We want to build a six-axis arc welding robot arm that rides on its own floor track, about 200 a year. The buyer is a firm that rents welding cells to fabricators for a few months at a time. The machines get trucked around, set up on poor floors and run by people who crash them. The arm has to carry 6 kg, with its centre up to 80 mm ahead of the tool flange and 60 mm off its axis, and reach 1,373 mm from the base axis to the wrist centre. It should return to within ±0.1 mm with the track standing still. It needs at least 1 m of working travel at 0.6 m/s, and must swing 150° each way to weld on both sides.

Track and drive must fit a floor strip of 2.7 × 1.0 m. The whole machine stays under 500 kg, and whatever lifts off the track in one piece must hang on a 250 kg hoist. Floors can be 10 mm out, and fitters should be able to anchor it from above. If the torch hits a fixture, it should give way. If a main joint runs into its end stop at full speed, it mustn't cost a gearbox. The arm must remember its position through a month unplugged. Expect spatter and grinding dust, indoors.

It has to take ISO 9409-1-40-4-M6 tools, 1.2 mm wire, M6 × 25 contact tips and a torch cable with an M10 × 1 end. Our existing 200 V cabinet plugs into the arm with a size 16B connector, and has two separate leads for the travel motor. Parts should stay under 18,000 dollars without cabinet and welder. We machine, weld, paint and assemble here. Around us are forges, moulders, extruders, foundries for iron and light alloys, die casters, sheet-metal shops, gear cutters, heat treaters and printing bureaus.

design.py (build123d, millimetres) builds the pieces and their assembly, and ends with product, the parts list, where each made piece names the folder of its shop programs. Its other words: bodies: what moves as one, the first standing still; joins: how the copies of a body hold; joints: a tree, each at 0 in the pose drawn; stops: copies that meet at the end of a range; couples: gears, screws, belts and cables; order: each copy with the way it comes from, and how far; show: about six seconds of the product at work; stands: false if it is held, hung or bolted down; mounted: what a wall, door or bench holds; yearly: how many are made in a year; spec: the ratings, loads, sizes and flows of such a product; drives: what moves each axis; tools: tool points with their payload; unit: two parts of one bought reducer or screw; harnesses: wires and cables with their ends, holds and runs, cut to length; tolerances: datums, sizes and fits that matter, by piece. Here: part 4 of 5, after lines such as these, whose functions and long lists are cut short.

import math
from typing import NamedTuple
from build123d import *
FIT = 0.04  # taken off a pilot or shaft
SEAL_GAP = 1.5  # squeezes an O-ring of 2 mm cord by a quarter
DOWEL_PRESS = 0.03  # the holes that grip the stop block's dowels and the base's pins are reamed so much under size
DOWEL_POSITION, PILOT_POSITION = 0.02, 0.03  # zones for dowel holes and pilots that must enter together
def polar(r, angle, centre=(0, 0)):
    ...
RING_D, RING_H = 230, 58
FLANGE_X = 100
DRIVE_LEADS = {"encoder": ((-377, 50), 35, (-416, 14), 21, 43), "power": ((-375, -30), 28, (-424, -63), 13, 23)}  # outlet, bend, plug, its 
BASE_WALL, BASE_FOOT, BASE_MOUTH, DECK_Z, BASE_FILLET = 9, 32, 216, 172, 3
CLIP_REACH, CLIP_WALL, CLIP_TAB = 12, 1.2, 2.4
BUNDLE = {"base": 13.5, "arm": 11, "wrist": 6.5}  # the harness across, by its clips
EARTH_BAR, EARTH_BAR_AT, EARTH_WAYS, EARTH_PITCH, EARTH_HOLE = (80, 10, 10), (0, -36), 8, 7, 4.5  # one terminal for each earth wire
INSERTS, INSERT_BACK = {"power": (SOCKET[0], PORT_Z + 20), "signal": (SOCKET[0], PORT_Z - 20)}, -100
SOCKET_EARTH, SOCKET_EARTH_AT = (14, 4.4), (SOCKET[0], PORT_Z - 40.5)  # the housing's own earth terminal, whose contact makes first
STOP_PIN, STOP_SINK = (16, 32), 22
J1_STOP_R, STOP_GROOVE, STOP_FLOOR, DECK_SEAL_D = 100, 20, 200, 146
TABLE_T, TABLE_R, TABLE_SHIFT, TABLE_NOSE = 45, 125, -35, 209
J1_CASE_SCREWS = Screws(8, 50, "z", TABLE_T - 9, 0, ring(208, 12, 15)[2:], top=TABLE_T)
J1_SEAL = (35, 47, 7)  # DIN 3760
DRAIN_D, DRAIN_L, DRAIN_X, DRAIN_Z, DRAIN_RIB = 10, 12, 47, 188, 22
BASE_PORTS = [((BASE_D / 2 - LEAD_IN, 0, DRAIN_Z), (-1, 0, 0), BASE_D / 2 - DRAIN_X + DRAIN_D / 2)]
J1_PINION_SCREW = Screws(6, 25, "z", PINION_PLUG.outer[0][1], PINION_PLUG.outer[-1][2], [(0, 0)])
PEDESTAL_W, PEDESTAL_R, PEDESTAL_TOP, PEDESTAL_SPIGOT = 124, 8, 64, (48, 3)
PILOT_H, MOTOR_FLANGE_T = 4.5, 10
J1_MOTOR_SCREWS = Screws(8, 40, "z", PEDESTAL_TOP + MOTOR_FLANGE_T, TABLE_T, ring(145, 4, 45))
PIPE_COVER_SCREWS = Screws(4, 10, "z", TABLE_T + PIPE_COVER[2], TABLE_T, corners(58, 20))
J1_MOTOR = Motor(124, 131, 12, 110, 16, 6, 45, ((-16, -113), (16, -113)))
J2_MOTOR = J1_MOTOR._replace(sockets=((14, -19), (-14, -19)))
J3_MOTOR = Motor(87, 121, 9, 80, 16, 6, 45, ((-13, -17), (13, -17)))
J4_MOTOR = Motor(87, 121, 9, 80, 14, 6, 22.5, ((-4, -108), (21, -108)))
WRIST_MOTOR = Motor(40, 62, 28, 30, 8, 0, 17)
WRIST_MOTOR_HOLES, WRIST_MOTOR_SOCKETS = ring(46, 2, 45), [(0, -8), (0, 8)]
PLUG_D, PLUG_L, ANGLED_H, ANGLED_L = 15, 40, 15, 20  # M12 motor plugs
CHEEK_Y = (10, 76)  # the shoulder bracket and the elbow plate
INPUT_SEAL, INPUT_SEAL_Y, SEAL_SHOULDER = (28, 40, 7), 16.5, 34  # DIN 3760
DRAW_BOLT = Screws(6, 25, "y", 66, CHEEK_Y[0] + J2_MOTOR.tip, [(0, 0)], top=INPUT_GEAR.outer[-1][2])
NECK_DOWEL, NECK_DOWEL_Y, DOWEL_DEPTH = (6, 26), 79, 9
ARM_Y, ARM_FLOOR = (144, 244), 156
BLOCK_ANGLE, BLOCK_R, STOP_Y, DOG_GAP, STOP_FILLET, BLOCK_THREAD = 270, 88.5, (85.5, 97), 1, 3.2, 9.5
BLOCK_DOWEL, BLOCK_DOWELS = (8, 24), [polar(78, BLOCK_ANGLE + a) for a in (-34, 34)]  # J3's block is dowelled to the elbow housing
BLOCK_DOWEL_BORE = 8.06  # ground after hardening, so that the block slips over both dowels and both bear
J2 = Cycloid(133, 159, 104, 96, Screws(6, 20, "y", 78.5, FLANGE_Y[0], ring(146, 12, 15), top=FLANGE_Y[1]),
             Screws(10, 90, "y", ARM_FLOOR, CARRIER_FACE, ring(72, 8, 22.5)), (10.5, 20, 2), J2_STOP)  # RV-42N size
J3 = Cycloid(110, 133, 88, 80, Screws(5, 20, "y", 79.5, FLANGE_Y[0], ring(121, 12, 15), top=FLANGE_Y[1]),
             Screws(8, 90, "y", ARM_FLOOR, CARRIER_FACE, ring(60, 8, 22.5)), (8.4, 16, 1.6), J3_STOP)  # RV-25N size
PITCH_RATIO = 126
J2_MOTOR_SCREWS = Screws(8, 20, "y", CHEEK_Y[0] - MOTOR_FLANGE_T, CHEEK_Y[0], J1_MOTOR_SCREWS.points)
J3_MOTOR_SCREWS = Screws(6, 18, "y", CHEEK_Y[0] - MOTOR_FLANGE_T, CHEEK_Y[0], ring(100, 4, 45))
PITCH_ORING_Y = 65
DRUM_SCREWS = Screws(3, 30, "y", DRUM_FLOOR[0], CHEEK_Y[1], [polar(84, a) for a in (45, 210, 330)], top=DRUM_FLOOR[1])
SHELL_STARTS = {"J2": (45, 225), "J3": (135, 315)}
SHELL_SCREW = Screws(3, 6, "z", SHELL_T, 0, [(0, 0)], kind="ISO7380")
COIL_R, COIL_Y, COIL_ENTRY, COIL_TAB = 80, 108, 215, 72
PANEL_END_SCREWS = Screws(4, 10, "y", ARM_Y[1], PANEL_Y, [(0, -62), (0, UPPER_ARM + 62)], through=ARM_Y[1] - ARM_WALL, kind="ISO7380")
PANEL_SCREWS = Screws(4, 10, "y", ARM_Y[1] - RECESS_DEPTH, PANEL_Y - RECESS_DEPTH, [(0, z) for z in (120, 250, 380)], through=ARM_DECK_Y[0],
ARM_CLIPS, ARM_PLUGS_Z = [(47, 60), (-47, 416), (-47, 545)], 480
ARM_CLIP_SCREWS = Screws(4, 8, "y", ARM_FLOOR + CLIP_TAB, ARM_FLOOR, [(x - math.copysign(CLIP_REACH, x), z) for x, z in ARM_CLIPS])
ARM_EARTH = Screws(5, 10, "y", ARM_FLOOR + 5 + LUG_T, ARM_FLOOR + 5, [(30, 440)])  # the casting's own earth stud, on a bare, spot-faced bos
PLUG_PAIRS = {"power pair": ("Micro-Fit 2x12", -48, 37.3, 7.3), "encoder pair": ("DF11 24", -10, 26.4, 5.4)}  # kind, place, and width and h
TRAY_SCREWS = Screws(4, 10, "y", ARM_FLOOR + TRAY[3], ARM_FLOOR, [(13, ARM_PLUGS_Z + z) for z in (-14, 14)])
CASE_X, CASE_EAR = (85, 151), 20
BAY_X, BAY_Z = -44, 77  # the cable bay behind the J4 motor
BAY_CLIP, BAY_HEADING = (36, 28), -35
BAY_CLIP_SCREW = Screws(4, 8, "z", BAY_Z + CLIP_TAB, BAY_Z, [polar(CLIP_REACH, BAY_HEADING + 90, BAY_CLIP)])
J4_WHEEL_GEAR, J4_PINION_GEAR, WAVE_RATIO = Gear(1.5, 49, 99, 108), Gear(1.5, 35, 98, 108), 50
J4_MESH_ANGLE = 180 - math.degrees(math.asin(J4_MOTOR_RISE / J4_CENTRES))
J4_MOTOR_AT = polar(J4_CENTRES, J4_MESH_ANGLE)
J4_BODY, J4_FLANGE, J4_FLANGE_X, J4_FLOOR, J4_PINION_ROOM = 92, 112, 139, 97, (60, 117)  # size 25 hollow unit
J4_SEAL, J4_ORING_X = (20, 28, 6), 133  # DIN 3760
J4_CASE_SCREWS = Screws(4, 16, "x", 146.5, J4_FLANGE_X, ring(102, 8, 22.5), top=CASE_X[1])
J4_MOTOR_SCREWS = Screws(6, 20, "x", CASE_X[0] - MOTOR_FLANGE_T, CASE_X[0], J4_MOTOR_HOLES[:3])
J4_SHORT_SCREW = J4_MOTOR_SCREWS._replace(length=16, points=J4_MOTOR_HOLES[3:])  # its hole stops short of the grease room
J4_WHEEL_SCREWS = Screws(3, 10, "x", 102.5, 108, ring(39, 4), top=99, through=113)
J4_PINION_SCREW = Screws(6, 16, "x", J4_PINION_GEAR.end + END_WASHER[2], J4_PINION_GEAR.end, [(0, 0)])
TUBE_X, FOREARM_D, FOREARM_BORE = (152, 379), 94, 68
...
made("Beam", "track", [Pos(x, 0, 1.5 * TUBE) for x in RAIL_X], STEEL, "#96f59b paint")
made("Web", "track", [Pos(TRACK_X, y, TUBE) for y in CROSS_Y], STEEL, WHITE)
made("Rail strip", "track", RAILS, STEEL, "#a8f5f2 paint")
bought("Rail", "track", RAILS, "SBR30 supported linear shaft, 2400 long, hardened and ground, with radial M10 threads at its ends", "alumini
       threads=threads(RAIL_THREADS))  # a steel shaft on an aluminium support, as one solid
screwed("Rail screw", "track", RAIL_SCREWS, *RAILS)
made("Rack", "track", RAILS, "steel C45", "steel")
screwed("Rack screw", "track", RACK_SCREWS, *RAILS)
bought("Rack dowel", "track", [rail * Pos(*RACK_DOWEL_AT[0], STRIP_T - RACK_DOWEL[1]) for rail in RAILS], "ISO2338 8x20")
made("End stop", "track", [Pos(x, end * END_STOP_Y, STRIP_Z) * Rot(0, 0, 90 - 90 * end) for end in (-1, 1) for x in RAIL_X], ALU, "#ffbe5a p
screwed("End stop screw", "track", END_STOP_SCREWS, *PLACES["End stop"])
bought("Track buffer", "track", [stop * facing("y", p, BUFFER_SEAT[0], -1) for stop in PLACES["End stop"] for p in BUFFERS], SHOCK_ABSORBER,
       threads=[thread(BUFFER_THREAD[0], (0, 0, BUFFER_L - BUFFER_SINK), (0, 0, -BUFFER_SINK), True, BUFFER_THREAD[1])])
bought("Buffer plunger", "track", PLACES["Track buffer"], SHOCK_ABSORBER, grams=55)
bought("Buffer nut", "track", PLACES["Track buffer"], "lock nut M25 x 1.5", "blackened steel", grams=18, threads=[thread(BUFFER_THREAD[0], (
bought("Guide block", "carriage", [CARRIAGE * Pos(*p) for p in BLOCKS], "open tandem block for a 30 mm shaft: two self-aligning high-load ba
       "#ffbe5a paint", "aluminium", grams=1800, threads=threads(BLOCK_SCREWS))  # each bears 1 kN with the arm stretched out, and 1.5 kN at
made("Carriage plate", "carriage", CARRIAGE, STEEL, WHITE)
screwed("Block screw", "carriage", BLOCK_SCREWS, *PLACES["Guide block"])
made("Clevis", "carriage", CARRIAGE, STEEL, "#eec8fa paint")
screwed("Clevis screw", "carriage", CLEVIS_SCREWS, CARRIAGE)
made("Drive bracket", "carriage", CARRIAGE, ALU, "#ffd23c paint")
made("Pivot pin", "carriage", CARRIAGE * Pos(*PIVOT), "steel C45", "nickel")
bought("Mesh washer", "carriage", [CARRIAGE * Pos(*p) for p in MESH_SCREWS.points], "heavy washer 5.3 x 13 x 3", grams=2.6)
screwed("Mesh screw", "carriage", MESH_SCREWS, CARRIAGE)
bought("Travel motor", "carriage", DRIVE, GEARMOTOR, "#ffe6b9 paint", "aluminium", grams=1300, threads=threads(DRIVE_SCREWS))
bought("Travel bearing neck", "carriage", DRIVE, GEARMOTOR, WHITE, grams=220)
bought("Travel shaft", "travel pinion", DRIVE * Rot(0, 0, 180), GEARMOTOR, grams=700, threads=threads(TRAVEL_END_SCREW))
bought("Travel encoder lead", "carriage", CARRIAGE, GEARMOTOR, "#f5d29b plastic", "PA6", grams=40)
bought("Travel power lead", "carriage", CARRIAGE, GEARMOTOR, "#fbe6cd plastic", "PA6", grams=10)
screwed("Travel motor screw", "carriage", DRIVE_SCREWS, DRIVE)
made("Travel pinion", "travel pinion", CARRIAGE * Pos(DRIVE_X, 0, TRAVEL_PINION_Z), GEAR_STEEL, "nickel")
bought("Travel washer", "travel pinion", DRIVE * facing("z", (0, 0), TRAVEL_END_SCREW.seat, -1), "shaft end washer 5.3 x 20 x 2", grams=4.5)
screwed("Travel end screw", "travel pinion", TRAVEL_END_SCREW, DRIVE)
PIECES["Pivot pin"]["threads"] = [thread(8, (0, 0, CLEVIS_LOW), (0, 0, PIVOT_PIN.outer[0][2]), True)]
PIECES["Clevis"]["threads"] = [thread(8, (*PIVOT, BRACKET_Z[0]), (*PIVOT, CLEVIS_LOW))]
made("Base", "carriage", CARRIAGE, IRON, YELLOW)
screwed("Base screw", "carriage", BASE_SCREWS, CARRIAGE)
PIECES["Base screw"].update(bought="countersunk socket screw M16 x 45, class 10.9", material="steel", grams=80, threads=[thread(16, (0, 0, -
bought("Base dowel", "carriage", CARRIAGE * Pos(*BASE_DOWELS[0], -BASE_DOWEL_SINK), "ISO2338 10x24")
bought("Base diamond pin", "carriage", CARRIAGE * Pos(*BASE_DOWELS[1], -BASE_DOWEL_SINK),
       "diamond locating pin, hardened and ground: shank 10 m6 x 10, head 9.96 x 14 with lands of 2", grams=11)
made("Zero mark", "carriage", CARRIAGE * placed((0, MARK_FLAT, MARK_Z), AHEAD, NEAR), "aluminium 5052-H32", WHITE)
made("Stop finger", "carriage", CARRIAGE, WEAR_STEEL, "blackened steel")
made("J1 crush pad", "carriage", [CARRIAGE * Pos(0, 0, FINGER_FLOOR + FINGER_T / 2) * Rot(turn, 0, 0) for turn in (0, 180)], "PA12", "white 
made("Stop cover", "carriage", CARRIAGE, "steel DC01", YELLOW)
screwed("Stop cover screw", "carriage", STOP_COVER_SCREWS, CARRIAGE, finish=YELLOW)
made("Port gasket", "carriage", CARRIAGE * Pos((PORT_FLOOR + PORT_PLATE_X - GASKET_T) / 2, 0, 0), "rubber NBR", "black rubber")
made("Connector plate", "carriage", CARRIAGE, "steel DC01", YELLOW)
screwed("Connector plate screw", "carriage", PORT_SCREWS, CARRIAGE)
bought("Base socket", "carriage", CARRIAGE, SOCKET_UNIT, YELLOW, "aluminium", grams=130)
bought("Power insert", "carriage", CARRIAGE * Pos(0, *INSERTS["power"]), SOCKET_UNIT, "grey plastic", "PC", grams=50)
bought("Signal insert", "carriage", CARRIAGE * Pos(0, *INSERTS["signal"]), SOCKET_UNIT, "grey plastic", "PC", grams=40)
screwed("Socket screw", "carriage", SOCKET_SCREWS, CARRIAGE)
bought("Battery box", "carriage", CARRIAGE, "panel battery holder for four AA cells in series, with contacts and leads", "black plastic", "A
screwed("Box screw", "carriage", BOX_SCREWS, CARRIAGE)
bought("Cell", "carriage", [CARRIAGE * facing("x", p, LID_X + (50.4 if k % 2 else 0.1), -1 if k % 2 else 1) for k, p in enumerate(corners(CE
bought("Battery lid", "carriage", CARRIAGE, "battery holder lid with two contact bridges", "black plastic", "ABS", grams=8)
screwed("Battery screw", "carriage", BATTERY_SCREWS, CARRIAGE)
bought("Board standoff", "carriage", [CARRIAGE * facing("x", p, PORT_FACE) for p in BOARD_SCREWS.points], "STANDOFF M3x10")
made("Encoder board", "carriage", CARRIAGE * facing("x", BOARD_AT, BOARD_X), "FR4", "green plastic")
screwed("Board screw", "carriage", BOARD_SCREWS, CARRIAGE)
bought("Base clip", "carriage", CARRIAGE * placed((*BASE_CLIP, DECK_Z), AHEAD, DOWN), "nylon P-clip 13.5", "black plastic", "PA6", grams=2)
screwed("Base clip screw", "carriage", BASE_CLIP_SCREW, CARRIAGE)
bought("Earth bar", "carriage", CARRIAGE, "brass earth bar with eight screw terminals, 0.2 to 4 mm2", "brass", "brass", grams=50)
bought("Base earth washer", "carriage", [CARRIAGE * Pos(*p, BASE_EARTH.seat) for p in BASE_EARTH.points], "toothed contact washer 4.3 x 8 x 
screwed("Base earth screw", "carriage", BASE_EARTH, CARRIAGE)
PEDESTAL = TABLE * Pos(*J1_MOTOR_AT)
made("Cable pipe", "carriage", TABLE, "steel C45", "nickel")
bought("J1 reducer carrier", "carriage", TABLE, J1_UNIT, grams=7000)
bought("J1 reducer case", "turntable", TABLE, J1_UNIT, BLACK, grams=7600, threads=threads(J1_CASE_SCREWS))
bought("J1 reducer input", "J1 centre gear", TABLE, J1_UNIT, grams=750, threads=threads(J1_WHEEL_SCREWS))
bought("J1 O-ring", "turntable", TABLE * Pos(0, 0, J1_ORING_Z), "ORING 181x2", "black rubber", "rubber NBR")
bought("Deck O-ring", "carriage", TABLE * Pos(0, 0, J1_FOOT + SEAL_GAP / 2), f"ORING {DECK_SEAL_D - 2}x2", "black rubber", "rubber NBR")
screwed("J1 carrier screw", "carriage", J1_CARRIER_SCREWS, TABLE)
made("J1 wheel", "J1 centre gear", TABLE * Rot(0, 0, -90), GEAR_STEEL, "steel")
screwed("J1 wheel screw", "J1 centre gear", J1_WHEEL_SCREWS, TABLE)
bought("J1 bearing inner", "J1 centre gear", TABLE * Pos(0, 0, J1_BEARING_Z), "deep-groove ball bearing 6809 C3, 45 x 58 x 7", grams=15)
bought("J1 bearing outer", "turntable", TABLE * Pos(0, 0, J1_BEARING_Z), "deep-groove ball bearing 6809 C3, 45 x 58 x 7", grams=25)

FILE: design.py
made("Turntable", "turntable", TABLE, IRON, YELLOW)
screwed("J1 case screw", "turntable", J1_CASE_SCREWS, TABLE)
bought("J1 lip seal", "turntable", TABLE * Pos(0, 0, TABLE_T - J1_SEAL[2]), "shaft seal DIN 3760 35 x 47 x 7", "black rubber", "rubber NBR", grams=10)
made("Pedestal", "turntable", PEDESTAL, ALU, YELLOW)
bought("Pedestal O-ring", "turntable", PEDESTAL * Pos(0, 0, TABLE_T - PILOT_H + SEAL_GAP / 2), f"ORING {PEDESTAL_SPIGOT[0] - 4}x2", "black rubber", "rubber NBR")
bought("J1 motor O-ring", "turntable", PEDESTAL * Pos(0, 0, PEDESTAL_TOP - PILOT_H + SEAL_GAP / 2), f"ORING {J1_MOTOR.pilot - 4}x2", "black rubber", "rubber NBR")
motor("J1", "turntable", J1_MOTOR, PEDESTAL * placed((0, 0, PEDESTAL_TOP), FAR, DOWN), NEAR, "200 V 1.5 kW 4.8 N m", BLACK, WHITE)
screwed("J1 motor screw", "turntable", J1_MOTOR_SCREWS, PEDESTAL, finish="blackened steel")
made("J1 pinion", "J1 rotor", PEDESTAL * Rot(0, 0, -90), GEAR_STEEL, "steel")
made("Pinion plug", "J1 rotor", PEDESTAL, "steel C45", "steel")
screwed("J1 pinion screw", "J1 rotor", J1_PINION_SCREW, PEDESTAL)
made("Pipe cover", "turntable", [TABLE, TABLE * Rot(0, 0, 180)], "steel DC01", YELLOW)
screwed("Pipe cover screw", "turntable", PIPE_COVER_SCREWS, TABLE)
bought("Pipe grommet", "turntable", TABLE * Pos(0, 0, TABLE_T), "slit strain-relief grommet 13.5 for a 21 hole; once it is shut, the cores are sealed in it with silicone", "black rubber", "rubber CR", grams=5)
bought("Stop pin", "turntable", TABLE * facing("z", (J1_STOP_R, 0), 1 - RING_H + STOP_SINK, -1), "hardened dowel pin ISO 8734, 16 m6 x 32", grams=50)

# J2 and J3
for axis, joint, frame, body, size, grams in (("J2", J2, SHOULDER, "turntable", "RV-42N", 6300), ("J3", J3, ELBOW, "elbow", "RV-25N", 3800)):
    unit = f"cycloidal reducer, {size} size, {PITCH_RATIO}:1, with main bearings, output seal and input gear"
    bought(f"{axis} reducer case", body, frame, unit, "blackened steel", grams=0.4 * grams)
    bought(f"{axis} reducer carrier", "upper arm", frame, unit, grams=0.6 * grams, threads=threads(joint.neck_screws))
    bought(f"{axis} reducer input", f"{axis} rotor", frame, unit, grams=220)
    screwed(f"{axis} draw bolt", f"{axis} rotor", DRAW_BOLT, frame)
    bought(f"{axis} O-ring", body, frame * facing("y", (0, 0), PITCH_ORING_Y), f"ORING {joint.body - 3}x2", "black rubber", "rubber NBR")
    bought(f"{axis} lip seal", body, frame * facing("y", (0, 0), INPUT_SEAL_Y + INPUT_SEAL[2], -1), "shaft seal DIN 3760 28 x 40 x 7", "black rubber", "rubber NBR", grams=8)
    bought(f"{axis} dowel", "upper arm", frame * facing("y", joint.dowel[0], NECK_DOWEL_Y), "ISO2338 6x26")
    made(f"{axis} dog", "upper arm", frame, WEAR_STEEL, "blackened steel")
    made(f"{axis} drum", body, frame, "PA12", "black plastic")
    screwed(f"{axis} case screw", body, joint.case_screws, frame)
    made(f"{axis} stop block", body, frame, GEAR_STEEL, "blackened steel")
    screwed(f"{axis} stop screw", body, joint.stop.screws, frame)
    made(f"{axis} crush pad", body, [frame * Rot(0, -angle, 0) for angle in joint.stop.pad_angles], "PA12", "white plastic")
    bought(f"{axis} drum insert", body, [frame * place for place in shell_seats(axis)], "INSERT M3x6", "brass", "brass")
    screwed(f"{axis} shell screw", body, SHELL_SCREW, *PLACES[f"{axis} drum insert"], frame * shell_seats(axis, on_drum=False)[0], finish=YELLOW)
    screwed(f"{axis} drum screw", body, DRUM_SCREWS, frame)
    bought(f"{axis} neck washer", "upper arm", [frame * facing("y", p, ARM_FLOOR, -1) for p in joint.neck_screws.points], f"ISO7089 M{joint.neck_screws.d}")  # 300 HV
    screwed(f"{axis} neck screw", "upper arm", joint.neck_screws, frame)
bought("J3 stop dowel", "elbow", [ELBOW * facing("y", at, STOP_Y[0], -1) for at in BLOCK_DOWELS], "hardened dowel pin ISO 8734, 8 m6 x 24", grams=9.5)
SHELLS = [frame * Rot(0, -90 - start, 0) for axis, frame in (("J2", SHOULDER), ("J3", ELBOW)) for start in SHELL_STARTS[axis]]
made("Entry shell", "turntable", SHELLS[0], "aluminium 5052-H32", YELLOW)
bought("Edge trim", "turntable", SHELLS[0], "rubber U-channel edging for 1.5 sheet, 80 long", "black rubber", "rubber EPDM", grams=1)
made("Drum shell", ["turntable", "elbow", "elbow"], SHELLS[1:], "aluminium 5052-H32", YELLOW)
motor("J2", "turntable", J2_MOTOR, SHOULDER * placed((0, CHEEK_Y[0], 0), BEHIND, FAR), AHEAD, "200 V 1.5 kW 4.8 N m", BLACK)
motor("J3", "elbow", J3_MOTOR, ELBOW * placed((0, CHEEK_Y[0], 0), UP, FAR), AHEAD, "200 V 750 W 2.4 N m", GREY)
screwed("J2 motor screw", "turntable", J2_MOTOR_SCREWS, SHOULDER, finish=YELLOW)
screwed("J3 motor screw", "elbow", J3_MOTOR_SCREWS, ELBOW, finish=YELLOW)

# Upper arm
made("Upper arm", "upper arm", SHOULDER, CAST_ALU, YELLOW)
made("Arm panel", "upper arm", SHOULDER, "ABS", "#ffee00 plastic")
screwed("Panel screw", "upper arm", PANEL_SCREWS, SHOULDER, finish=YELLOW)
screwed("Panel end screw", "upper arm", PANEL_END_SCREWS, SHOULDER, finish=YELLOW)
bought("Arm clip", "upper arm", [SHOULDER * placed((x, ARM_FLOOR, z), DOWN if x > 0 else UP, FAR) for x, z in ARM_CLIPS], "nylon P-clip 11", "black plastic", "PA6", grams=2)
screwed("Arm clip screw", "upper arm", ARM_CLIP_SCREWS, SHOULDER)
made("Plug tray", "upper arm", SHOULDER, "PA12", "black plastic")
screwed("Tray screw", "upper arm", TRAY_SCREWS, SHOULDER)
bought("Arm earth washer", "upper arm", SHOULDER * facing("y", ARM_EARTH.points[0], ARM_EARTH.face), "toothed contact washer 5.3 x 10 x 1, tinned", grams=0.45)
screwed("Arm earth screw", "upper arm", ARM_EARTH, SHOULDER)

# Elbow and J4
J4_UNIT = "hollow strain wave reducer, size 25, 50:1, with crossed-roller bearing and seals"
MESH_WAY = spot("x", polar(1, J4_MESH_ANGLE), 0)
J4_MESH, J4_SHAFT = ROLL * Rot(J4_MESH_ANGLE, 0, 0), ROLL * Pos(0, *J4_MOTOR_AT)
made("Elbow housing", "elbow", ELBOW, CAST_ALU, YELLOW)
bought("Elbow clip", "elbow", ELBOW * Pos(*BAY_CLIP, BAY_Z) * Rot(0, 0, BAY_HEADING), "nylon P-clip 11", "black plastic", "PA6", grams=2)
screwed("Elbow clip screw", "elbow", BAY_CLIP_SCREW, ELBOW)
made("Cable guide", "elbow", ROLL, "PA12", "#ffee00 plastic")
screwed("Guide screw", "elbow", GUIDE_SCREWS, ROLL, finish=YELLOW)
bought("J4 reducer case", "elbow", ROLL, J4_UNIT, "blackened steel", grams=600)
bought("J4 reducer output", "forearm", ROLL, J4_UNIT, grams=600, threads=threads(FOREARM_SCREWS))
bought("J4 wave generator", "J4 input", J4_MESH, J4_UNIT, grams=260, threads=threads(J4_WHEEL_SCREWS))
bought("J4 O-ring", "elbow", ROLL * facing("x", (0, 0), J4_ORING_X), "ORING 89x2", "black rubber", "rubber NBR")
bought("J4 lip seal", "elbow", ROLL * facing("x", (0, 0), J4_FLOOR, -1), "shaft seal DIN 3760 20 x 28 x 6", "black rubber", "rubber NBR", grams=4)
screwed("J4 case screw", "elbow", J4_CASE_SCREWS, ROLL)
made("J4 wheel", "J4 input", J4_MESH, GEAR_STEEL, "steel")
screwed("J4 wheel screw", "J4 input", J4_WHEEL_SCREWS, J4_MESH)
bought("J4 motor O-ring", "elbow", J4_SHAFT * facing("x", (0, 0), CASE_X[0] + PILOT_H - SEAL_GAP / 2), f"ORING {J4_MOTOR.pilot - 4}x2", "black rubber", "rubber NBR")
motor("J4", "elbow", J4_MOTOR, J4_SHAFT * placed((CASE_X[0], 0, 0), FAR, AHEAD), MESH_WAY, "200 V 400 W 1.3 N m", GREY)
screwed("J4 motor screw", "elbow", J4_MOTOR_SCREWS, ROLL)
screwed("J4 short screw", "elbow", J4_SHORT_SCREW, ROLL)
made("J4 pinion", "J4 rotor", J4_SHAFT * Rot(J4_MESH_ANGLE, 0, 0), GEAR_STEEL, "steel")
bought("End washer", ["J4 rotor", "flange"], [J4_SHAFT * facing("x", (0, 0), J4_PINION_GEAR.end), WRIST * facing("x", (0, 0), POST_END)], "large washer 6.4 x 20 x 1.6", grams=4)
screwed("J4 pinion screw", "J4 rotor", J4_PINION_SCREW, J4_SHAFT)
made("Forearm tube", "forearm", ROLL, ALU, YELLOW)
made("Cable tube", "forearm", ROLL, "steel C45", "nickel")
screwed("Forearm screw", "forearm", FOREARM_SCREWS, ROLL)
bought("Tube dowel", "forearm", [ROLL * facing("x", at, end - TUBE_DOWEL[1] / 2) for at, end in zip(TUBE_DOWELS, TUBE_X)], "ISO2338 5x12")

# Fork and J5
J5_UNIT = f"flat strain wave reducer, size 17, {J5_RATIO}:1, with crossed-roller bearing, input shaft and seals"
J5_SHAFT = WRIST * Pos(J5_MOTOR_X, 0, 0)
made("Wrist fork", "forearm", WRIST, CAST_ALU, YELLOW)
screwed("Fork screw", "forearm", FORK_SCREWS, WRIST)
made("Tie bracket", "forearm", WRIST * placed((FORK_TIE_SCREWS.seat, 0, 0), DOWN, AHEAD), "steel DC01", "zinc steel")
screwed("Fork tie screw", "forearm", FORK_TIE_SCREWS, WRIST)
made("Fork cover", "forearm", [WRIST, WRIST * Rot(180, 0, 0)], ALU, YELLOW)
screwed("Cover screw", "forearm", COVER_SCREWS, *PLACES["Fork cover"], finish=YELLOW)
bought("Cheek clip", "forearm", [WRIST * placed((x, -CHEEK_FLOOR, z), AHEAD, NEAR) for x, z in CHEEK_CLIPS], "nylon P-clip 6.5", "black plastic", "PA6", grams=1)
screwed("Cheek clip screw", "forearm", CHEEK_CLIP_SCREW, WRIST)
bought("J5 reducer case", "forearm", WRIST, J5_UNIT, "blackened steel", grams=200, threads=threads(J5_CASE_SCREWS))
bought("J5 reducer output", "wrist", WRIST, J5_UNIT, grams=120, threads=threads(J5_OUTPUT_SCREWS))
bought("J5 wave generator", "J5 input", WRIST, J5_UNIT, grams=80)
made("J5 retainer", "forearm", WRIST, "steel DC01", "zinc steel")
screwed("J5 case screw", "forearm", J5_CASE_SCREWS, WRIST)
screwed("J5 retainer screw", "forearm", RETAINER_SCREWS, WRIST)
screwed("J5 output screw", "wrist", J5_OUTPUT_SCREWS, WRIST)
made("J5 motor plate", "forearm", J5_SHAFT, "steel DC01", "zinc steel")
screwed("J5 plate screw", "forearm", J5_PLATE_SCREWS, J5_SHAFT)
motor("J5", "forearm", WRIST_MOTOR, J5_SHAFT * placed((0, CHEEK_FLOOR, 0), AHEAD, FAR), AHEAD, "200 V 100 W 0.32 N m", BLACK)
screwed("J5 motor screw", "forearm", J5_MOTOR_SCREWS, J5_SHAFT)
bought("Motor pulley", "J5 rotor", J5_SHAFT, "toothed pulley HTD 24-3M-06, keyed bore 8, with two flanges", "aluminium", "aluminium", grams=8,
       threads=[thread(3, (-4, sum(PULLEY_Y) / 2, 0), (-10, sum(PULLEY_Y) / 2, 0))])
bought("Reducer pulley", "J5 input", WRIST, "toothed pulley HTD 24-3M-06, keyed bore 8, without flanges", "aluminium", "aluminium", grams=8,
       threads=[thread(3, (-4, sum(PULLEY_Y) / 2, 0), (-10, sum(PULLEY_Y) / 2, 0))])
bought("Pulley set screw", ["J5 rotor", "J5 input"], [at * placed((FIT / 2 - 8, sum(PULLEY_Y) / 2, 0), UP, BEHIND) for at in (J5_SHAFT, WRIST)], "ISO4026 M3x4")
bought("Belt", "forearm", WRIST, "toothed belt HTD 390-3M-06", "black rubber", "rubber CR", grams=6)
made("Stub axle", "forearm", WRIST, "steel C45", "blackened steel")
bought("Stub liner", "forearm", WRIST, "acetal sleeve bush 53 x 56 x 25", "white plastic", "acetal (POM)", grams=9)
made("Coil core", "forearm", WRIST, "PA12", "white plastic")
screwed("Core screw", "forearm", CORE_SCREWS, WRIST)
screwed("Stub screw", "forearm", STUB_SCREWS, WRIST)
bought("J5 bearing inner", "forearm", WRIST * facing("y", (0, 0), -BODY_W / 2), "deep-groove ball bearing 6712 2RS C3, 60 x 75 x 7", grams=24)
bought("J5 bearing outer", "wrist", WRIST * facing("y", (0, 0), -BODY_W / 2), "deep-groove ball bearing 6712 2RS C3, 60 x 75 x 7", grams=36)

# Wrist and J6
J6_UNIT = "strain wave reducer, size 17, 50:1, with crossed-roller bearing and seal"
made("Wrist body", "wrist", WRIST, ALU, YELLOW)
made("Wrist cap", "wrist", WRIST, "PA12", YELLOW)
screwed("Wrist cap screw", "wrist", TAIL_SCREWS, WRIST)
made("J6 motor plate", "wrist", WRIST, ALU, BLACK)
motor("J6", "wrist", WRIST_MOTOR, WRIST * placed((J6_MOTOR_X, 0, 0), FAR, AHEAD), FAR, "200 V 100 W 0.32 N m", BLACK)
screwed("J6 motor screw", "wrist", J6_MOTOR_SCREWS, WRIST)
bought("Tie post", "wrist", WRIST * facing("x", TIE_POST_SCREW.points[0], TIE_POST_SCREW.seat), "steel spacer sleeve 3.2 x 4.5 x 12", grams=0.7)
screwed("Tie post screw", "wrist", TIE_POST_SCREW, WRIST)
bought("J6 reducer case", "wrist", WRIST, J6_UNIT, BLACK, grams=420)
bought("J6 reducer output", "flange", WRIST, J6_UNIT, grams=200, threads=threads(FLANGE_SCREWS))
bought("J6 wave generator", "J6 rotor", WRIST, J6_UNIT, grams=60)
bought("J6 O-ring", "wrist", WRIST * facing("x", (0, 0), J6_X[0] + SEAL_GAP / 2), f"ORING {J6_SEAL_D - 2}x2", "black rubber", "rubber NBR")
screwed("J6 end screw", "J6 rotor", J6_END_SCREW, WRIST)
screwed("J6 case screw", "wrist", J6_CASE_SCREWS, WRIST)
made("Tool flange", "flange", WRIST, "steel C45", YELLOW)
screwed("Flange screw", "flange", FLANGE_SCREWS, WRIST)
bought("Flange dowel", "flange", WRIST * facing("x", FLANGE_DOWEL_AT[0], FLANGE_X - FLANGE_DOWEL[1] / 2), "ISO2338 6x12")

# Torch
MOUNT_UNIT = "spring-loaded torch collision mount, 76 across, with a sunken front and boot; trips at 1.5 degrees, yields 7 degrees or 5 mm"
made("Adapter disc", "flange", WRIST, ALU, WHITE)
screwed("Adapter screw", "flange", ADAPTER_SCREWS, WRIST)
bought("Collision mount", "flange", WRIST, MOUNT_UNIT, WHITE, "aluminium", grams=620)
bought("Mount post", "flange", WRIST, MOUNT_UNIT, grams=130, threads=threads(POST_SCREW))
bought("Mount boot", "flange", WRIST * facing("x", (0, 0), MOUNT_DISC[2]), MOUNT_UNIT, "black rubber", "silicone", grams=1)
screwed("Mount screw", "flange", MOUNT_SCREWS, WRIST)
made("Torch holder", "flange", WRIST, ALU, WHITE)
screwed("Post screw", "flange", POST_SCREW, WRIST)
made("Torch link", "flange", WRIST, ALU, BLACK)
screwed("Link screw", "flange", LINK_SCREWS, WRIST)
bought("Link dowel", "flange", [frame * facing("y", p, LINK_DOWEL_Y) for frame, points in ((WRIST, LINK_DOWELS), (TORCH, CLAMP_DOWELS)) for p in points], "ISO2338 4x12")
made("Torch clamp", "flange", TORCH, ALU, BLACK)
bought("Index pin", "flange", TORCH * Pos(INDEX_X, 0, LINK_TOP + PLINTH_GAP), "ISO2338 3x10")
screwed("Clamp screw", "flange", CLAMP_SCREWS, TORCH)
screwed("Pinch screw", "flange", PINCH_SCREWS, TORCH)
made("Torch neck", "flange", TORCH, "copper", "copper")
made("Neck bush", "flange", TORCH, "phenolic laminate", WHITE)
bought("Neck sleeve", "flange", TORCH, "silicone insulating sleeve 13.5 x 17", "#f4f4f0 plastic", "silicone", grams=7)
made("Power adapter", "flange", TORCH * placed((NECK_BACK, 0, 0), UP, BEHIND), "brass C360", "brass")
made("Diffuser", "flange", NOSE, "brass C360", "brass")
made("Nozzle insert", "flange", NOSE, "brass C360", "brass")
bought("Insulator", "flange", NOSE, "flanged mica insulating bush 12 x 15, for 500 C", "white plastic", "mica", grams=1.8)
made("Nozzle", "flange", NOSE, "copper", "nickel")
bought("Contact tip", "flange", NOSE, "MIG contact tip M6 x 25 for 1.2 mm wire", "copper", "copper", grams=9,
       threads=[thread(6, (0, 0, CONTACT_TIP.outer[0][2]), (0, 0, CONTACT_TIP.outer[0][1]), True)])
bought("Liner", "flange", TORCH, "coiled steel wire liner 3.5 x 1.6", grams=10, flexible=True)
bought("Welding wire", "flange", TORCH, "welding wire G3Si1, 1.2 mm", grams=2, flexible=True)
NECK_NOSE = TORCH.inverse() * NOSE
PIECES["Torch neck"]["threads"] = [thread(NECK_THREAD[0], NECK_NOSE.position, (NECK_NOSE * Pos(0, 0, -NECK_THREAD[2])).position, pitch=NECK_THREAD[1])]
PIECES["Diffuser"]["threads"] = [thread(d, (0, 0, end), (0, 0, start), True, pitch) for (d, start, end), pitch in zip(DIFFUSER.outer[::4], (NECK_THREAD[1], NOZZLE_THREAD[1]))]
PIECES["Nozzle insert"]["threads"] = [thread(d, (0, 0, start), (0, 0, end), pitch=NOZZLE_THREAD[1]) for d, start, end in NOZZLE_INSERT.inner]

# Motor plugs: for each motor the power plug, then the encoder plug
for axis, body, size in (("J1", "turntable", J1_MOTOR), ("J2", "turntable", J2_MOTOR), ("J3", "elbow", J3_MOTOR), ("J4", "elbow", J4_MOTOR)):
    angled = axis in ("J1", "J4")
    for k, (use, coding) in enumerate((("power", "moulded M12 power plug, M-coded, 6 pins"), ("encoder", "moulded M12 plug, A-coded, 8 pins, screened"))):
        bought(f"{axis} {use} plug", body, socket_mouth(f"{axis} motor", size, k) * placed((0, 0, 0), UP, AHEAD), f"{coding}, {'angled' if angled else 'straight'}, for {axis}",
               "black plastic" if angled else "#ffee00 plastic", "PA6", grams=20, threads=stud(12, 6, 1))

# ---------------------------------------------------------------- order of assembly

CLEAR = 200


def put(name, way, travel=CLEAR):
    return {"put": copies(name) if name in PLACES else name.split("+"), "from": tuple(way), "travel": travel}

def drive_in(*names, travel=70):
    """Screws, plugs and buffers come along their own axes."""
    steps = []
    for name in names:
        ways = {}
        for copy, place in zip(copies(name), PLACES[name]):
            ways.setdefault(tuple(round(c, 4) + 0 for c in Plane(place).z_dir), []).append(copy)
        steps += [{"put": batch, "from": way, "travel": travel} for way, batch in ways.items()]
    return steps


def unit_of(name, way):
    """All parts of a bought unit go in together."""
    return {"put": copies(*[n for n, entry in PIECES.items() if entry.get("bought") == PIECES[name]["bought"]]), "from": way, "travel": CLEAR}


def aside(name, way, *steps, travel=CLEAR):
    return [{"group": name, "steps": list(steps)}, {"put": [f"@{name}"], "from": tuple(way), "travel": travel}]


def pitch_joint(axis, *dowel):
    """The input gear comes loose with its reducer. It is bolted to the motor, and goes through the seal from the dry side.
    The carrier's dowel is pressed on the bench, with an anvil under the carrier's back, so that the main bearings take none of the force."""
    return [put(f"{axis} lip seal", FAR),
            *aside(f"{axis} drive", NEAR, unit_of(f"{axis} motor", NEAR), put(f"{axis} reducer input", FAR), *drive_in(f"{axis} draw bolt")), *drive_in(f"{axis} motor screw"),
            *aside(f"{axis} reducer", FAR, put(f"{axis} reducer case-1+{axis} reducer carrier-1", FAR), put(f"{axis} dowel", FAR), put(f"{axis} O-ring", NEAR)),
            *drive_in(f"{axis} case screw"), *dowel,
            *aside(f"{axis} stop", FAR, put(f"{axis} stop block", FAR), put(f"{axis} crush pad", FAR)), *drive_in(f"{axis} stop screw"), put(f"{axis} dog", FAR),
            *aside(f"{axis} cable drum", FAR, put(f"{axis} drum", FAR), *drive_in(f"{axis} drum insert")), *drive_in(f"{axis} drum screw")]


bought("Base grease plug", "carriage", [CARRIAGE * Plane(at, z_dir=-Vector(way)).location for at, way, _ in BASE_PORTS], f"ISO4026 M{DRAIN_D}x{DRAIN_L}", YELLOW)
bought("Table grease plug", "turntable", [TABLE * Plane(at, z_dir=-Vector(way)).location for at, way, _ in TABLE_PORTS], "ISO4026 M6x8")
bought("Elbow grease plug", "elbow", [ELBOW * Plane(at, z_dir=-Vector(way)).location for at, way, _ in ELBOW_PORTS], "ISO4026 M6x8")
ALONG_TORCH, OUT_OF_NOSE = Plane(TORCH).x_dir, Plane(NOSE).z_dir
ARM_ORDER = [  # the arm is built, wired and tested on a stand that leaves the mouth of its base open
    put("Base", UP), put("Zero mark", NEAR), put("Stop finger", UP), put("J1 crush pad", UP), put("Stop cover", UP), *drive_in("Stop cover screw", "Base grease plug"),
    put("Base clip", DOWN), *drive_in("Base clip screw"), put("Earth bar", DOWN), put("Base earth washer", DOWN), *drive_in("Base earth screw"), put("Cable pipe", UP),
    *aside("J1 reducer", UP, unit_of("J1 reducer case", UP), put("J1 O-ring", UP), put("Deck O-ring", DOWN), put("Stop pin", DOWN)),
    *drive_in("J1 carrier screw"), put("J1 wheel", UP), *drive_in("J1 wheel screw"), unit_of("J1 bearing inner", UP),
    put("Turntable", UP), *drive_in("J1 case screw"), put("J1 lip seal", UP), *drive_in("Table grease plug"),
    *pitch_joint("J2"),
    put("Pedestal O-ring", UP), put("Pedestal", UP), put("J1 motor O-ring", UP),
    *aside("J1 drive", UP, unit_of("J1 motor", UP), put("J1 pinion", DOWN), put("Pinion plug", DOWN), *drive_in("J1 pinion screw")),
    *drive_in("J1 motor screw"), put("Upper arm", FAR), put("J2 neck washer", FAR), *drive_in("J2 neck screw", travel=CLEAR),
    *aside("elbow", NEAR, put("Elbow housing", UP), put("Elbow clip", UP), *drive_in("Elbow clip screw", "Elbow grease plug"), *pitch_joint("J3", put("J3 stop dowel", FAR)),
           put("J4 lip seal", AHEAD),
           *aside("J4 reducer", AHEAD, unit_of("J4 reducer case", AHEAD), put("J4 O-ring", BEHIND), put("J4 wheel", BEHIND), *drive_in("J4 wheel screw")), *drive_in("J4 case screw"),
           {"put": ["Cable guide-1"], "path": [(-100, 0, 0), (0, -CLEAR, 0)]}, *drive_in("Guide screw"), *drive_in("J3 power plug", "J3 encoder plug", travel=CLEAR),
           put("J4 motor O-ring", BEHIND), *aside("J4 drive", BEHIND, unit_of("J4 motor", BEHIND), put("J4 pinion", AHEAD), put("End washer-1", AHEAD), *drive_in("J4 pinion screw")),
           *drive_in("J4 motor screw", "J4 short screw")),
    put("J3 neck washer", FAR), *drive_in("J3 neck screw", travel=CLEAR),
    *aside("forearm tube", AHEAD, put("Forearm tube", AHEAD), put("Cable tube", AHEAD), put("Tube dowel-1", BEHIND), put("Tube dowel-2", AHEAD)), *drive_in("Forearm screw"),
    *aside("fork", AHEAD, put("Wrist fork", AHEAD), put("Tie bracket", BEHIND), *drive_in("Fork tie screw")), *drive_in("Fork screw"),
    *aside("wrist body", AHEAD, put("Wrist body", AHEAD), unit_of("J5 bearing inner", NEAR), put("Tie post", BEHIND), *drive_in("Tie post screw")),
    *aside("J5 reducer", FAR, unit_of("J5 reducer case", FAR), put("J5 retainer", FAR), *drive_in("J5 case screw")), *drive_in("J5 retainer screw", "J5 output screw"),
    *aside("stub", NEAR, put("Stub axle", NEAR), put("Stub liner", NEAR)), *drive_in("Stub screw"),
    *aside("J5 drive", FAR, unit_of("J5 motor", FAR), put("J5 motor plate", FAR), *drive_in("J5 motor screw"), put("Motor pulley", FAR), put("Pulley set screw-1", BEHIND)),
    *drive_in("J5 plate screw"), put("Reducer pulley", FAR), put("Pulley set screw-2", BEHIND, 20),
    {"put": ["Belt-1"], "in_place": "wound"},  # an endless belt, hung on the motor's pulley and slid sideways onto the plain one while the motor plate is slack
    *aside("J6 drive", AHEAD, unit_of("J6 motor", AHEAD), put("J6 motor plate", AHEAD), *drive_in("J6 motor screw"), put("J6 wave generator", AHEAD), *drive_in("J6 end screw")),
    *aside("J6 reducer", AHEAD, put("J6 reducer case-1+J6 reducer output-1", AHEAD), put("J6 O-ring", BEHIND)), *drive_in("J6 case screw"),
    *aside("tool flange", AHEAD, put("Tool flange", AHEAD), put("Flange dowel", AHEAD)), *drive_in("Flange screw"),
    {"put": ["Plug tray-1"], "path": [(0, 10, 0), (20, 0, 0), (0, CLEAR, 0)]}, put("Arm earth washer", FAR), *drive_in("Tray screw", "Arm earth screw"),
    put("Arm clip", FAR), *drive_in("Arm clip screw"), put("Cheek clip", NEAR), *drive_in("Cheek clip screw"),
    *[{"put": copies(f"J2 {use} plug"), "path": [(-10, 0, 0), (0, 0, CLEAR)]} for use in ("encoder", "power")],
    *drive_in(*[f"J{k} {use} plug" for k in (1, 4) for use in ("power", "encoder")], travel=12),
    # With the harness in, the slit grommet is opened round it, and the half covers are slid into its groove.
    {"put": ["Pipe grommet-1"], "path": [(0, 0, 8), (-CLEAR, 0, 0)]}, put("Pipe cover-2", BEHIND),
    {"put": ["Pipe cover-1"], "path": [(16, 0, 0), (0, 0, 20), (0, 23, 0), (0, 0, CLEAR)]}, *drive_in("Pipe cover screw"),
    *aside("entry shell", Plane(SHELLS[0]).x_dir, put("Entry shell", FAR), put("Edge trim", NEAR)),
    *[put(shell, Plane(place).x_dir) for shell, place in zip(copies("Drum shell"), SHELLS[1:])], *drive_in("J2 shell screw", "J3 shell screw"),
    put("Port gasket", BEHIND),
    *aside("connector plate", BEHIND, put("Connector plate", UP), put("Board standoff", BEHIND), put("Encoder board", AHEAD), *drive_in("Board screw"),
           unit_of("Base socket", BEHIND), *drive_in("Socket screw"), put("Battery box", BEHIND), *drive_in("Box screw"),
           put("Cell", BEHIND), put("Battery lid", BEHIND), *drive_in("Battery screw"), travel=100),
    *drive_in("Connector plate screw"), put("Arm panel", FAR), *drive_in("Panel screw", "Panel end screw"),
    put("Coil core", NEAR), *drive_in("Core screw"),
    put("Fork cover-1", FAR), put("Fork cover-2", NEAR), *drive_in("Cover screw"),
    {"put": ["Wrist cap-1"], "path": [(-35, 0, 0), (0, 0, 120)]}, *drive_in("Wrist cap screw"),
]
ORDER = [
    put("Cross member", UP), put("Foot", UP), put("Beam", UP), put("Web", UP), put("Rail strip", UP), put("Levelling screw", DOWN, 60), put("Levelling nut", UP, 40),
    put("Rail", UP), *drive_in("Rail screw"), put("Frame earth washer", FAR), *drive_in("Frame earth screw"),
    put("Rack-1", BEHIND), put("Rack-2", AHEAD), *drive_in("Rack screw"), put("Rack dowel", UP),
    put("Guide block-1+Guide block-2", NEAR), put("Guide block-3+Guide block-4", FAR),
    put("End stop-1+End stop-2", NEAR), put("End stop-3+End stop-4", FAR), *drive_in("End stop screw"),
    *[put(f"{body}+{plunger}", Plane(place).z_dir, 70) for body, plunger, place in zip(copies("Track buffer"), copies("Buffer plunger"), PLACES["Track buffer"])], *drive_in("Buffer nut", travel=120),
    *aside("carriage", UP, put("Carriage plate", UP), put("Clevis", DOWN), *drive_in("Clevis screw"), put("Base dowel", UP), put("Base diamond pin", UP),
           *aside("arm", UP, *ARM_ORDER), *drive_in("Base screw")),
    *drive_in("Block screw"),
    *aside("travel drive", BEHIND, put("Drive bracket", UP), unit_of("Travel motor", UP), *drive_in("Travel motor screw"),
           put("Travel pinion", DOWN), put("Travel washer", DOWN), *drive_in("Travel end screw")),
    put("Pivot pin", UP), put("Mesh washer", UP), *drive_in("Mesh screw"),
    put("Adapter disc", AHEAD), *drive_in("Adapter screw"), unit_of("Collision mount", AHEAD), *drive_in("Mount screw"),
    put("Torch holder", AHEAD), put("End washer-2", AHEAD), *drive_in("Post screw"),
    *aside("link", NEAR, put("Torch link", NEAR), put("Link dowel", FAR)), *drive_in("Link screw"),
    *aside("clamp", FAR, put("Torch clamp", FAR), put("Index pin", -Plane(TORCH).z_dir)), *drive_in("Clamp screw"),
    *aside("torch", ALONG_TORCH, put("Torch neck", UP), put("Power adapter", -ALONG_TORCH), {"put": ["Neck sleeve-1"], "along": "Torch neck-1"}, put("Neck bush", -ALONG_TORCH)),
    *drive_in("Pinch screw"), put("Diffuser", OUT_OF_NOSE), put("Contact tip", OUT_OF_NOSE),
    *aside("nozzle", OUT_OF_NOSE, put("Insulator", OUT_OF_NOSE), put("Nozzle insert", OUT_OF_NOSE), put("Nozzle", OUT_OF_NOSE)),
    {"put": ["Liner-1"], "in_place": "threaded"}, {"put": ["Welding wire-1"], "in_place": "threaded"},
]

JOINS = [
    *[[beam, member, "weld"] for beam in copies("Beam") for member in copies("Cross member")],  # MAG fillets; the frame is stress-relieved before it is milled
    *[[foot, copies("Cross member")[k // 2], "weld"] for k, foot in enumerate(copies("Foot"))],
    *[[web, member, "weld"] for web, member in zip(copies("Web"), copies("Cross member"))],
    *[[web, beam, "weld"] for web in copies("Web") for beam in copies("Beam")],
    *[[strip, beam, "weld"] for strip, beam in zip(copies("Rail strip"), copies("Beam"))],
    *[[dowel, strip, "press"] for dowel, strip in zip(copies("Rack dowel"), copies("Rail strip"))],
    *[[dowel, "Carriage plate-1", "press"] for dowel in copies("Base dowel", "Base diamond pin")],  # a bar over the round pin turns the diamond pin's lands square as it is pressed
    *[[standoff, "Connector plate-1", "press"] for standoff in copies("Board standoff")],
    ["Zero mark-1", "Base-1", "glue"], ["Edge trim-1", "Entry shell-1", "glue"],
    ["Cable pipe-1", "Base-1", "glue"], ["Cable tube-1", "Forearm tube-1", "glue"],  # retaining compound, which also keeps the grease in
    ["Stop pin-1", "J1 reducer case-1", "glue"],  # m6 in H7, with retaining compound
    *[[dowel, "Elbow housing-1", "press"] for dowel in copies("J3 stop dowel")],
    *[[piece, f"{axis} stop block-1", "glue"] for axis in SHELL_STARTS for piece in copies(f"{axis} crush pad")],
    *[[insert, f"{axis} drum-1", "press"] for axis in SHELL_STARTS for insert in copies(f"{axis} drum insert")],  # knurled and melted in
    ["J1 bearing inner-1", "J1 reducer input-1", "press"], ["J5 bearing outer-1", "Wrist body-1", "press"], ["Stub liner-1", "Stub axle-1", "press"],
    ["J1 lip seal-1", "Turntable-1", "press"], ["J2 lip seal-1", "Turntable-1", "press"],
    ["J3 lip seal-1", "Elbow housing-1", "press"], ["J4 lip seal-1", "Elbow housing-1", "press"],
    ["J2 dowel-1", "J2 reducer carrier-1", "press"], ["J3 dowel-1", "J3 reducer carrier-1", "press"], ["Flange dowel-1", "Tool flange-1", "press"],
    *[[dowel, "Forearm tube-1", "press"] for dowel in copies("Tube dowel")],
    *[[dowel, "Torch link-1", "press"] for dowel in copies("Link dowel")], ["Index pin-1", "Torch clamp-1", "press"],
    ["Torch clamp-1", "Neck bush-1", "clamp"], ["Neck bush-1", "Torch neck-1", "glue"],  # heat-cured epoxy, in a jig that sets the wire's tip to the collar and keyway
    ["Neck sleeve-1", "Torch neck-1", "press"],  # stretched over the neck
    ["Power adapter-1", "Torch neck-1", "solder"],  # silver-brazed by flame
    ["Nozzle insert-1", "Insulator-1", "press"], ["Nozzle-1", "Insulator-1", "crimp"],  # the nozzle is rolled down over both
]

# ---------------------------------------------------------------- tolerances

GAUGED_AT = 2  # a fit is measured so far from its seating face, and that face so far from its rim


def dowelled(axis, face, way, d, holes, on_face, recess=None, spigot=None):
    """Dowel holes that go one way into a seating face. That face is datum A; its recess or spigot, or else the first hole, is B."""
    def fit(at, side, across, size, zone):
        return {"at": tuple(spot(axis, at, face + side * GAUGED_AT)), "d": across, "size": size, "position": zone}

    fits = [fit((-across / 2, 0), side, across, size, PILOT_POSITION) for across, side, size in ((recess, way, "H8"), (spigot, -way, "h8")) if across]
    fits += [fit((u - d / 2, v), way, d, "H7", DOWEL_POSITION) for u, v in holes]
    return {"datums": [tuple(spot(axis, on_face, face)), fits[0]["at"], fits[1]["at"]], "features": fits}

TOLERANCES = {
    "Elbow housing": dowelled("y", CHEEK_Y[1], -1, BLOCK_DOWEL[0] - DOWEL_PRESS, BLOCK_DOWELS, (0, GAUGED_AT - BLOCK_R)),
    "J3 stop block": dowelled("y", CHEEK_Y[1], 1, BLOCK_DOWEL_BORE, BLOCK_DOWELS, (0, GAUGED_AT - BLOCK_R)),
    "Forearm tube": dowelled("x", TUBE_X[1], -1, TUBE_DOWEL[0], TUBE_DOWELS[1:], (GAUGED_AT - FOREARM_D / 2, 0), recess=FOREARM_BORE),
    "Wrist fork": dowelled("x", FORK_BACK, 1, TUBE_DOWEL[0], TUBE_DOWELS[1:], (GAUGED_AT - FOREARM_D / 2, 0), spigot=FOREARM_BORE - FIT),
    "Tool flange": dowelled("x", FLANGE_X, -1, FLANGE_DOWEL[0], FLANGE_DOWEL_AT, (0, -FLANGE_DOWEL_AT[0][1]), recess=TOOL_FLANGE.inner[0][0]),
    "Adapter disc": dowelled("x", FLANGE_X, 1, FLANGE_DOWEL[0], FLANGE_DOWEL_AT, (0, -FLANGE_DOWEL_AT[0][1]), spigot=ADAPTER.outer[0][0]),
}

# ---------------------------------------------------------------- wiring
# The controller stands in a cabinet of its own, and is left out. Its two-channel stop chain opens the servo contactors and the brake supply.
# 200 V three-phase, one amplifier for each axis: J1 and J2 7.5 A (peak 22), J3 4.4 A (13), J4 2.8 A (8), J5 and J6 1 A (3), by the power insert;
#     track 1.5 A (4.5), with its brake and encoder, by the two plugged leads of the travel motor. Each motor has its own earth wire.
# 24 V DC, from the controller's brake outputs: 0.3 to 0.7 A for each brake, by a pair beside its motor's phases.
# 5 V DC, 0.9 A, from the controller: by the signal insert and the encoder board to six encoders, each with a screened cable and a twisted data pair.
# 6 V DC, under 1 mA, from four AA cells: through the board's diode to the encoders, which keep their counts while the power is off.
# Welding current, gas, wire and the collision mount's signal come from the welder along its torch cable
# The controller's cables reach the carriage by a drag chain that belongs to the fenced cell; its arm and cable clamps bolt to the carriage's rear edge
# Two harnesses are finished and tested on the bench, and meet at two plug pairs under the upper arm's panel.
# At J1 the cores lie loose and twist singly; in the open, in the drums and in the upper arm a closed spatter sleeve is their second insulation.
# J5 and J6 have jacketed torsion cables, unsleeved: along the 430 that lie on J4's axis each takes 440 degrees a metre, of 530 allowed.
# J6's two cross J5 as a loose coil round a core in the stub: it opens and closes, and its 700 mm twist by under 100 degrees a metre.

MOTOR_WIRES = {1: (18, 7.5, 0.7), 2: (18, 7.5, 0.7), 3: (20, 4.4, 0.5), 4: (22, 2.8, 0.5), 5: (24, 1, 0.3), 6: (24, 1, 0.3)}  # AWG, motor amps, brake amps
ENCODER_CABLE, ENCODER_SUPPLY = {"kind": "3x2x0.08 twisted-pair screened robot cable", "d": 3.2}, 0.14  # and the mm2 of its supply pair
TRUNK_CABLE, TRUNK_SUPPLY = {**ENCODER_CABLE, "d": 3.4}, 0.25  # the same in the arm's harness, from the board to the plug pair
WRIST_CABLE = {"kind": "6x0.14 PTFE 600 V robot cable", "d": 3.4}


def point(frame, *at):
    return [round(c, 2) for c in (frame * Pos(*at)).position]


def motor_pins(axis):
    return [(f"{axis} {net}", colour) for net, colour in (("U", "red"), ("V", "white"), ("W", "black"))] + [("PE", "green-yellow"), (f"{axis} BRAKE", "orange"), (f"{axis} BRAKE RETURN", "blue")]


def encoder_pins(axis, supply=ENCODER_SUPPLY):
    return [("+5V", f"red {supply} mm2", 0.15), ("GND", f"black {supply} mm2", 0.15), (f"{axis}_DP", "blue", 0.01), (f"{axis}_DN", "white", 0.01), ("VBAT", "brown", 0.01), ("SCREEN", "grey", 0.01)]


def motor_end(axis, size, k):
    use, kind = (("power", "M12 power 6"), ("encoder", "M12 8"))[k]
    if size is WRIST_MOTOR:
        mouth = Plane(PLACES[f"{axis} motor"][0] * Pos(*WRIST_MOTOR_SOCKETS[k], -size.length - size.shield))
        return {"on": f"{axis} encoder-1", "by": ("Micro-Fit 2x3", "JST GH 6")[k], "at": tuple(mouth.origin), "out": tuple(-mouth.z_dir), "row": tuple(mouth.x_dir)}
    plug, angled = PLACES[f"{axis} {use} plug"][0], axis in ("J1", "J4")
    return {"on": f"{axis} motor-1", "drawn": f"{axis} {use} plug-1", "by": kind, "keyed": "coding and length of branch",
            "at": point(plug, ANGLED_L, 0, ANGLED_H) if angled else point(plug, 0, 0, PLUG_L), "out": tuple(Plane(plug).x_dir if angled else Plane(plug).z_dir)}


def clip(name, bundle, k=0):
    place = PLACES[name][k]
    return {"by": f"{name}-{k + 1}", "at": point(place, 0, 0, BUNDLE[bundle] / 2 + CLIP_WALL), "along": tuple(Plane(place).x_dir)}


def coil(frame, *stations):
    """Points round a pitch axis, through stations of (angle, radius, y)."""
    points = []
    for a, b in zip(stations, stations[1:]):
        count = math.ceil(abs(b[0] - a[0]) / 30)
        for k in range(count):
            angle, r, y = (p + (q - p) * k / count for p, q in zip(a, b))
            points.append(point(frame, *spot("y", polar(r, angle), y)))
    return points


def sleeved(*via):
    return {"via": list(via), "cover": "sleeve"}


def lead(frame, *points):
    return [point(frame, *p) for p in points]


def travel_lead(use, length, cable, cores):
    outlet, bend, plug = DRIVE_LEADS[use][:3]
    knee = polar(bend, -45, (outlet[0] - bend, plug[1] + bend))
    start, middle, end = lead(CARRIAGE, *[spot("y", at, 0) for at in (outlet, knee, plug)])
    return {"name": f"Travel {use}", "after": "Travel motor-1",
            "ends": {"motor": {"on": "Travel motor-1", "by": "lead", "at": start, "out": DOWN}, "plug": {"on": f"Travel {use} lead-1", "by": "mould", "at": end, "out": AHEAD}},
            "runs": [["motor", length, middle, "plug"]],
            "cables": [{**cable, "from": "motor", "to": "plug", "cores": [[net, str(i + 1), str(i + 1), colour, amps] for i, (net, colour, amps) in enumerate(cores)]}]}


BOARD_PLUGS = {k: ("arm encoders" if k < 4 else "wrist encoders", 6 * ((k - 1) % 3)) for k in MOTOR_WIRES}
MOTORS = dict(zip(MOTOR_WIRES, (J1_MOTOR, J2_MOTOR, J3_MOTOR, J4_MOTOR, WRIST_MOTOR, WRIST_MOTOR)))
ARM_AXES, ELBOW_AXES, WRIST_AXES = (1, 2), (3, 4, 5, 6), (5, 6)
PAIR_PINS = {k: 6 * i for i, k in enumerate(ELBOW_AXES)}


def motor_ends(axes):
    return {f"{use}{k}": motor_end(f"J{k}", MOTORS[k], i) for k in axes for i, use in enumerate(("motor", "encoder"))}


def pair_ends(out, other):
    return {name: {"on": "Plug tray-1", "by": kind, "mates": f"{other}.{name}", "at": point(SHOULDER, x, TRAY_SCREWS.seat + height / 2, ARM_PLUGS_Z), "out": out, "row": AHEAD}
            for name, (kind, x, _, height) in PLUG_PAIRS.items()}


def power_wires(k, ends):
    """ends gives the two pins of a motor's wire from its place in the row and its net."""
    gauge, amps, brake = MOTOR_WIRES[k]
    return [[net, *ends(i + 1, net), f"AWG{gauge if i < 4 else 22 if k < 5 else 26} PTFE 600 V {colour}", 0 if net == "PE" else amps if i < 3 else brake]
            for i, (net, colour) in enumerate(motor_pins(f"J{k}"))]


def base_wires(k):
    plug, first = ("power pair", PAIR_PINS[k]) if k in ELBOW_AXES else (f"motor{k}", 0)
    return power_wires(k, lambda pin, net: (f"earth.{k}" if net == "PE" else f"power.{6 * (k - 1) + pin}", f"{plug}.{first + pin}"))


def elbow_wires(k):
    return power_wires(k, lambda pin, net: (f"power pair.{PAIR_PINS[k] + pin}", f"motor{k}.{pin}"))


def wrist_cable(k):
    _, amps, brake = MOTOR_WIRES[k]
    return {**WRIST_CABLE, "from": "power pair", "to": f"motor{k}",
            "cores": [[net, str(PAIR_PINS[k] + i + 1), str(i + 1), colour, 0 if net == "PE" else amps if i < 3 else brake] for i, (net, colour) in enumerate(motor_pins(f"J{k}"))]}


def encoder_cable(k, start, end, cable=ENCODER_CABLE, supply=ENCODER_SUPPLY):
    """start and end are each a plug, and the number of its pins that come before."""
    return {**cable, "from": start[0], "to": end[0],
            "cores": [[net, str(start[1] + i + 1), str(end[1] + i + 1), colour, amps] for i, (net, colour, amps) in enumerate(encoder_pins(f"J{k}", supply))]}


ARM_HARNESS = {
    "name": "Arm", "after": "J4 encoder plug-1",
    "ends": {
        "power": {"on": "Base socket-1", "drawn": "Power insert-1", "by": "heavy-duty 36", "amps": 10, "at": point(CARRIAGE, INSERT_BACK, *INSERTS["power"]), "out": AHEAD,
                  "fitted_in_place": True},  # its crimped contacts are clicked in at the connector plate
        "socket earth": {"on": "Base socket-1", "by": "ferrule", "at": point(CARRIAGE, INSERT_BACK, *SOCKET_EARTH_AT), "out": AHEAD},
        "earth": {"on": "Earth bar-1", "by": "ferrule", "at": point(CARRIAGE, EARTH_BAR_AT[0], EARTH_BAR_AT[1] - EARTH_BAR[1] / 2, DECK_Z - EARTH_BAR[2] / 2),
                  "out": NEAR, "row": BEHIND, "pitch": EARTH_PITCH},
        "arm earth": {"on": "Arm earth screw-1", "by": "ring M5", "at": point(PLACES["Arm earth screw"][0], 0, 0, 0), "out": BEHIND, "row": FAR},
        "arm encoders": {"board": "Encoder board-1", "ref": "J3", "keyed": "marked J1 to J3"},
        "wrist encoders": {"board": "Encoder board-1", "ref": "J4", "keyed": "marked J4 to J6"},
        **motor_ends(ARM_AXES), **pair_ends(DOWN, "Elbow"),
    },
    "holds": {
        "base": clip("Base clip", "base"),
        "table": {"by": "Pipe grommet-1", "at": point(TABLE, 0, 0, TABLE_T + 6), "along": UP, "after": "Pipe cover screw-1"},
        "drum": {"tie": "J2 drum-1", "at": point(SHOULDER, *spot("y", polar(COIL_TAB - 10, COIL_ENTRY - 90, polar(COIL_R, COIL_ENTRY)), COIL_Y)), "along": tuple(spot("y", polar(1, COIL_ENTRY + 100), 0))},
        "arm1": clip("Arm clip", "arm"), "arm2": clip("Arm clip", "arm", 1),
    },
    "runs": [
        sleeved("power", 175, *lead(CARRIAGE, (-50, 34, 128)), "base"),
        ["socket earth", 205, *lead(CARRIAGE, (-62, 45, 88), (-38, 55, 130)), "base"],
        sleeved("earth", 250, *lead(CARRIAGE, (-12, -80, 162), (-45, -62, 158), (-50, 0, 158), (-28, 40, 162)), "base"),
        ["arm encoders", 215, *lead(CARRIAGE, (-50, -20, 86), (-26, 10, 115), (-20, 40, 152)), "base"],
        ["wrist encoders", 225, *lead(CARRIAGE, (-45, -20, 72), (-18, 12, 105), (-18, 42, 150)), "base"],
        ["base", 670, *lead(CARRIAGE, (70, 42, 155), (104, 0, 125), (84, -58, 84), (36, -74, 42), (4, -38, 26), (0, 0, 66), (0, 0, 190)), "table"],
        sleeved("table", 112, "motor1"), ["table", 112, "encoder1"],
        sleeved("table", 110, *lead(TABLE, (14, -7, 114)), "motor2"), ["table", 85, *lead(TABLE, (12, -7, 90)), "encoder2"],
        sleeved("table", 238, *lead(TABLE, (-2, 7, 100), (-10, 30, 140), (-7, 68, 160), (20, 101, 152)), "drum"),
        sleeved("drum", 1030, *coil(SHOULDER, (COIL_ENTRY, COIL_R, COIL_Y), (420, 60, 112), (1000, 54, 137), (1040, 56, 150), (1075, 56, 161), (1080, 56, 162)), "arm1"),
        sleeved("arm1", 370, "arm2"), sleeved("arm2", 58, "power pair"), ["arm2", 76, "encoder pair"], ["arm2", 90, "arm earth"],
    ],
    "wires": [wire for k in MOTOR_WIRES for wire in base_wires(k)] + [
        ["PE", f"earth.{EARTH_WAYS - 1}", "arm earth.1", "AWG18 PTFE 600 V green-yellow"], ["PE", "socket earth.1", f"earth.{EARTH_WAYS}", "2.5 mm2 flex green-yellow"]],
    "cables": [encoder_cable(k, BOARD_PLUGS[k], ("encoder pair", PAIR_PINS[k]) if k in ELBOW_AXES else (f"encoder{k}", 0), TRUNK_CABLE, TRUNK_SUPPLY) for k in MOTOR_WIRES],
}
FOREARM_SLACK = [(205 + 20 * k, *polar(r, 60 * k)) for k, r in enumerate((7, 14, 21, 21, 21, 21, 14, 7))]
J5_COIL = [(90, J5_COIL_R, -63), (90 - 360 * J5_COIL_TURNS, J5_COIL_R, -26)]
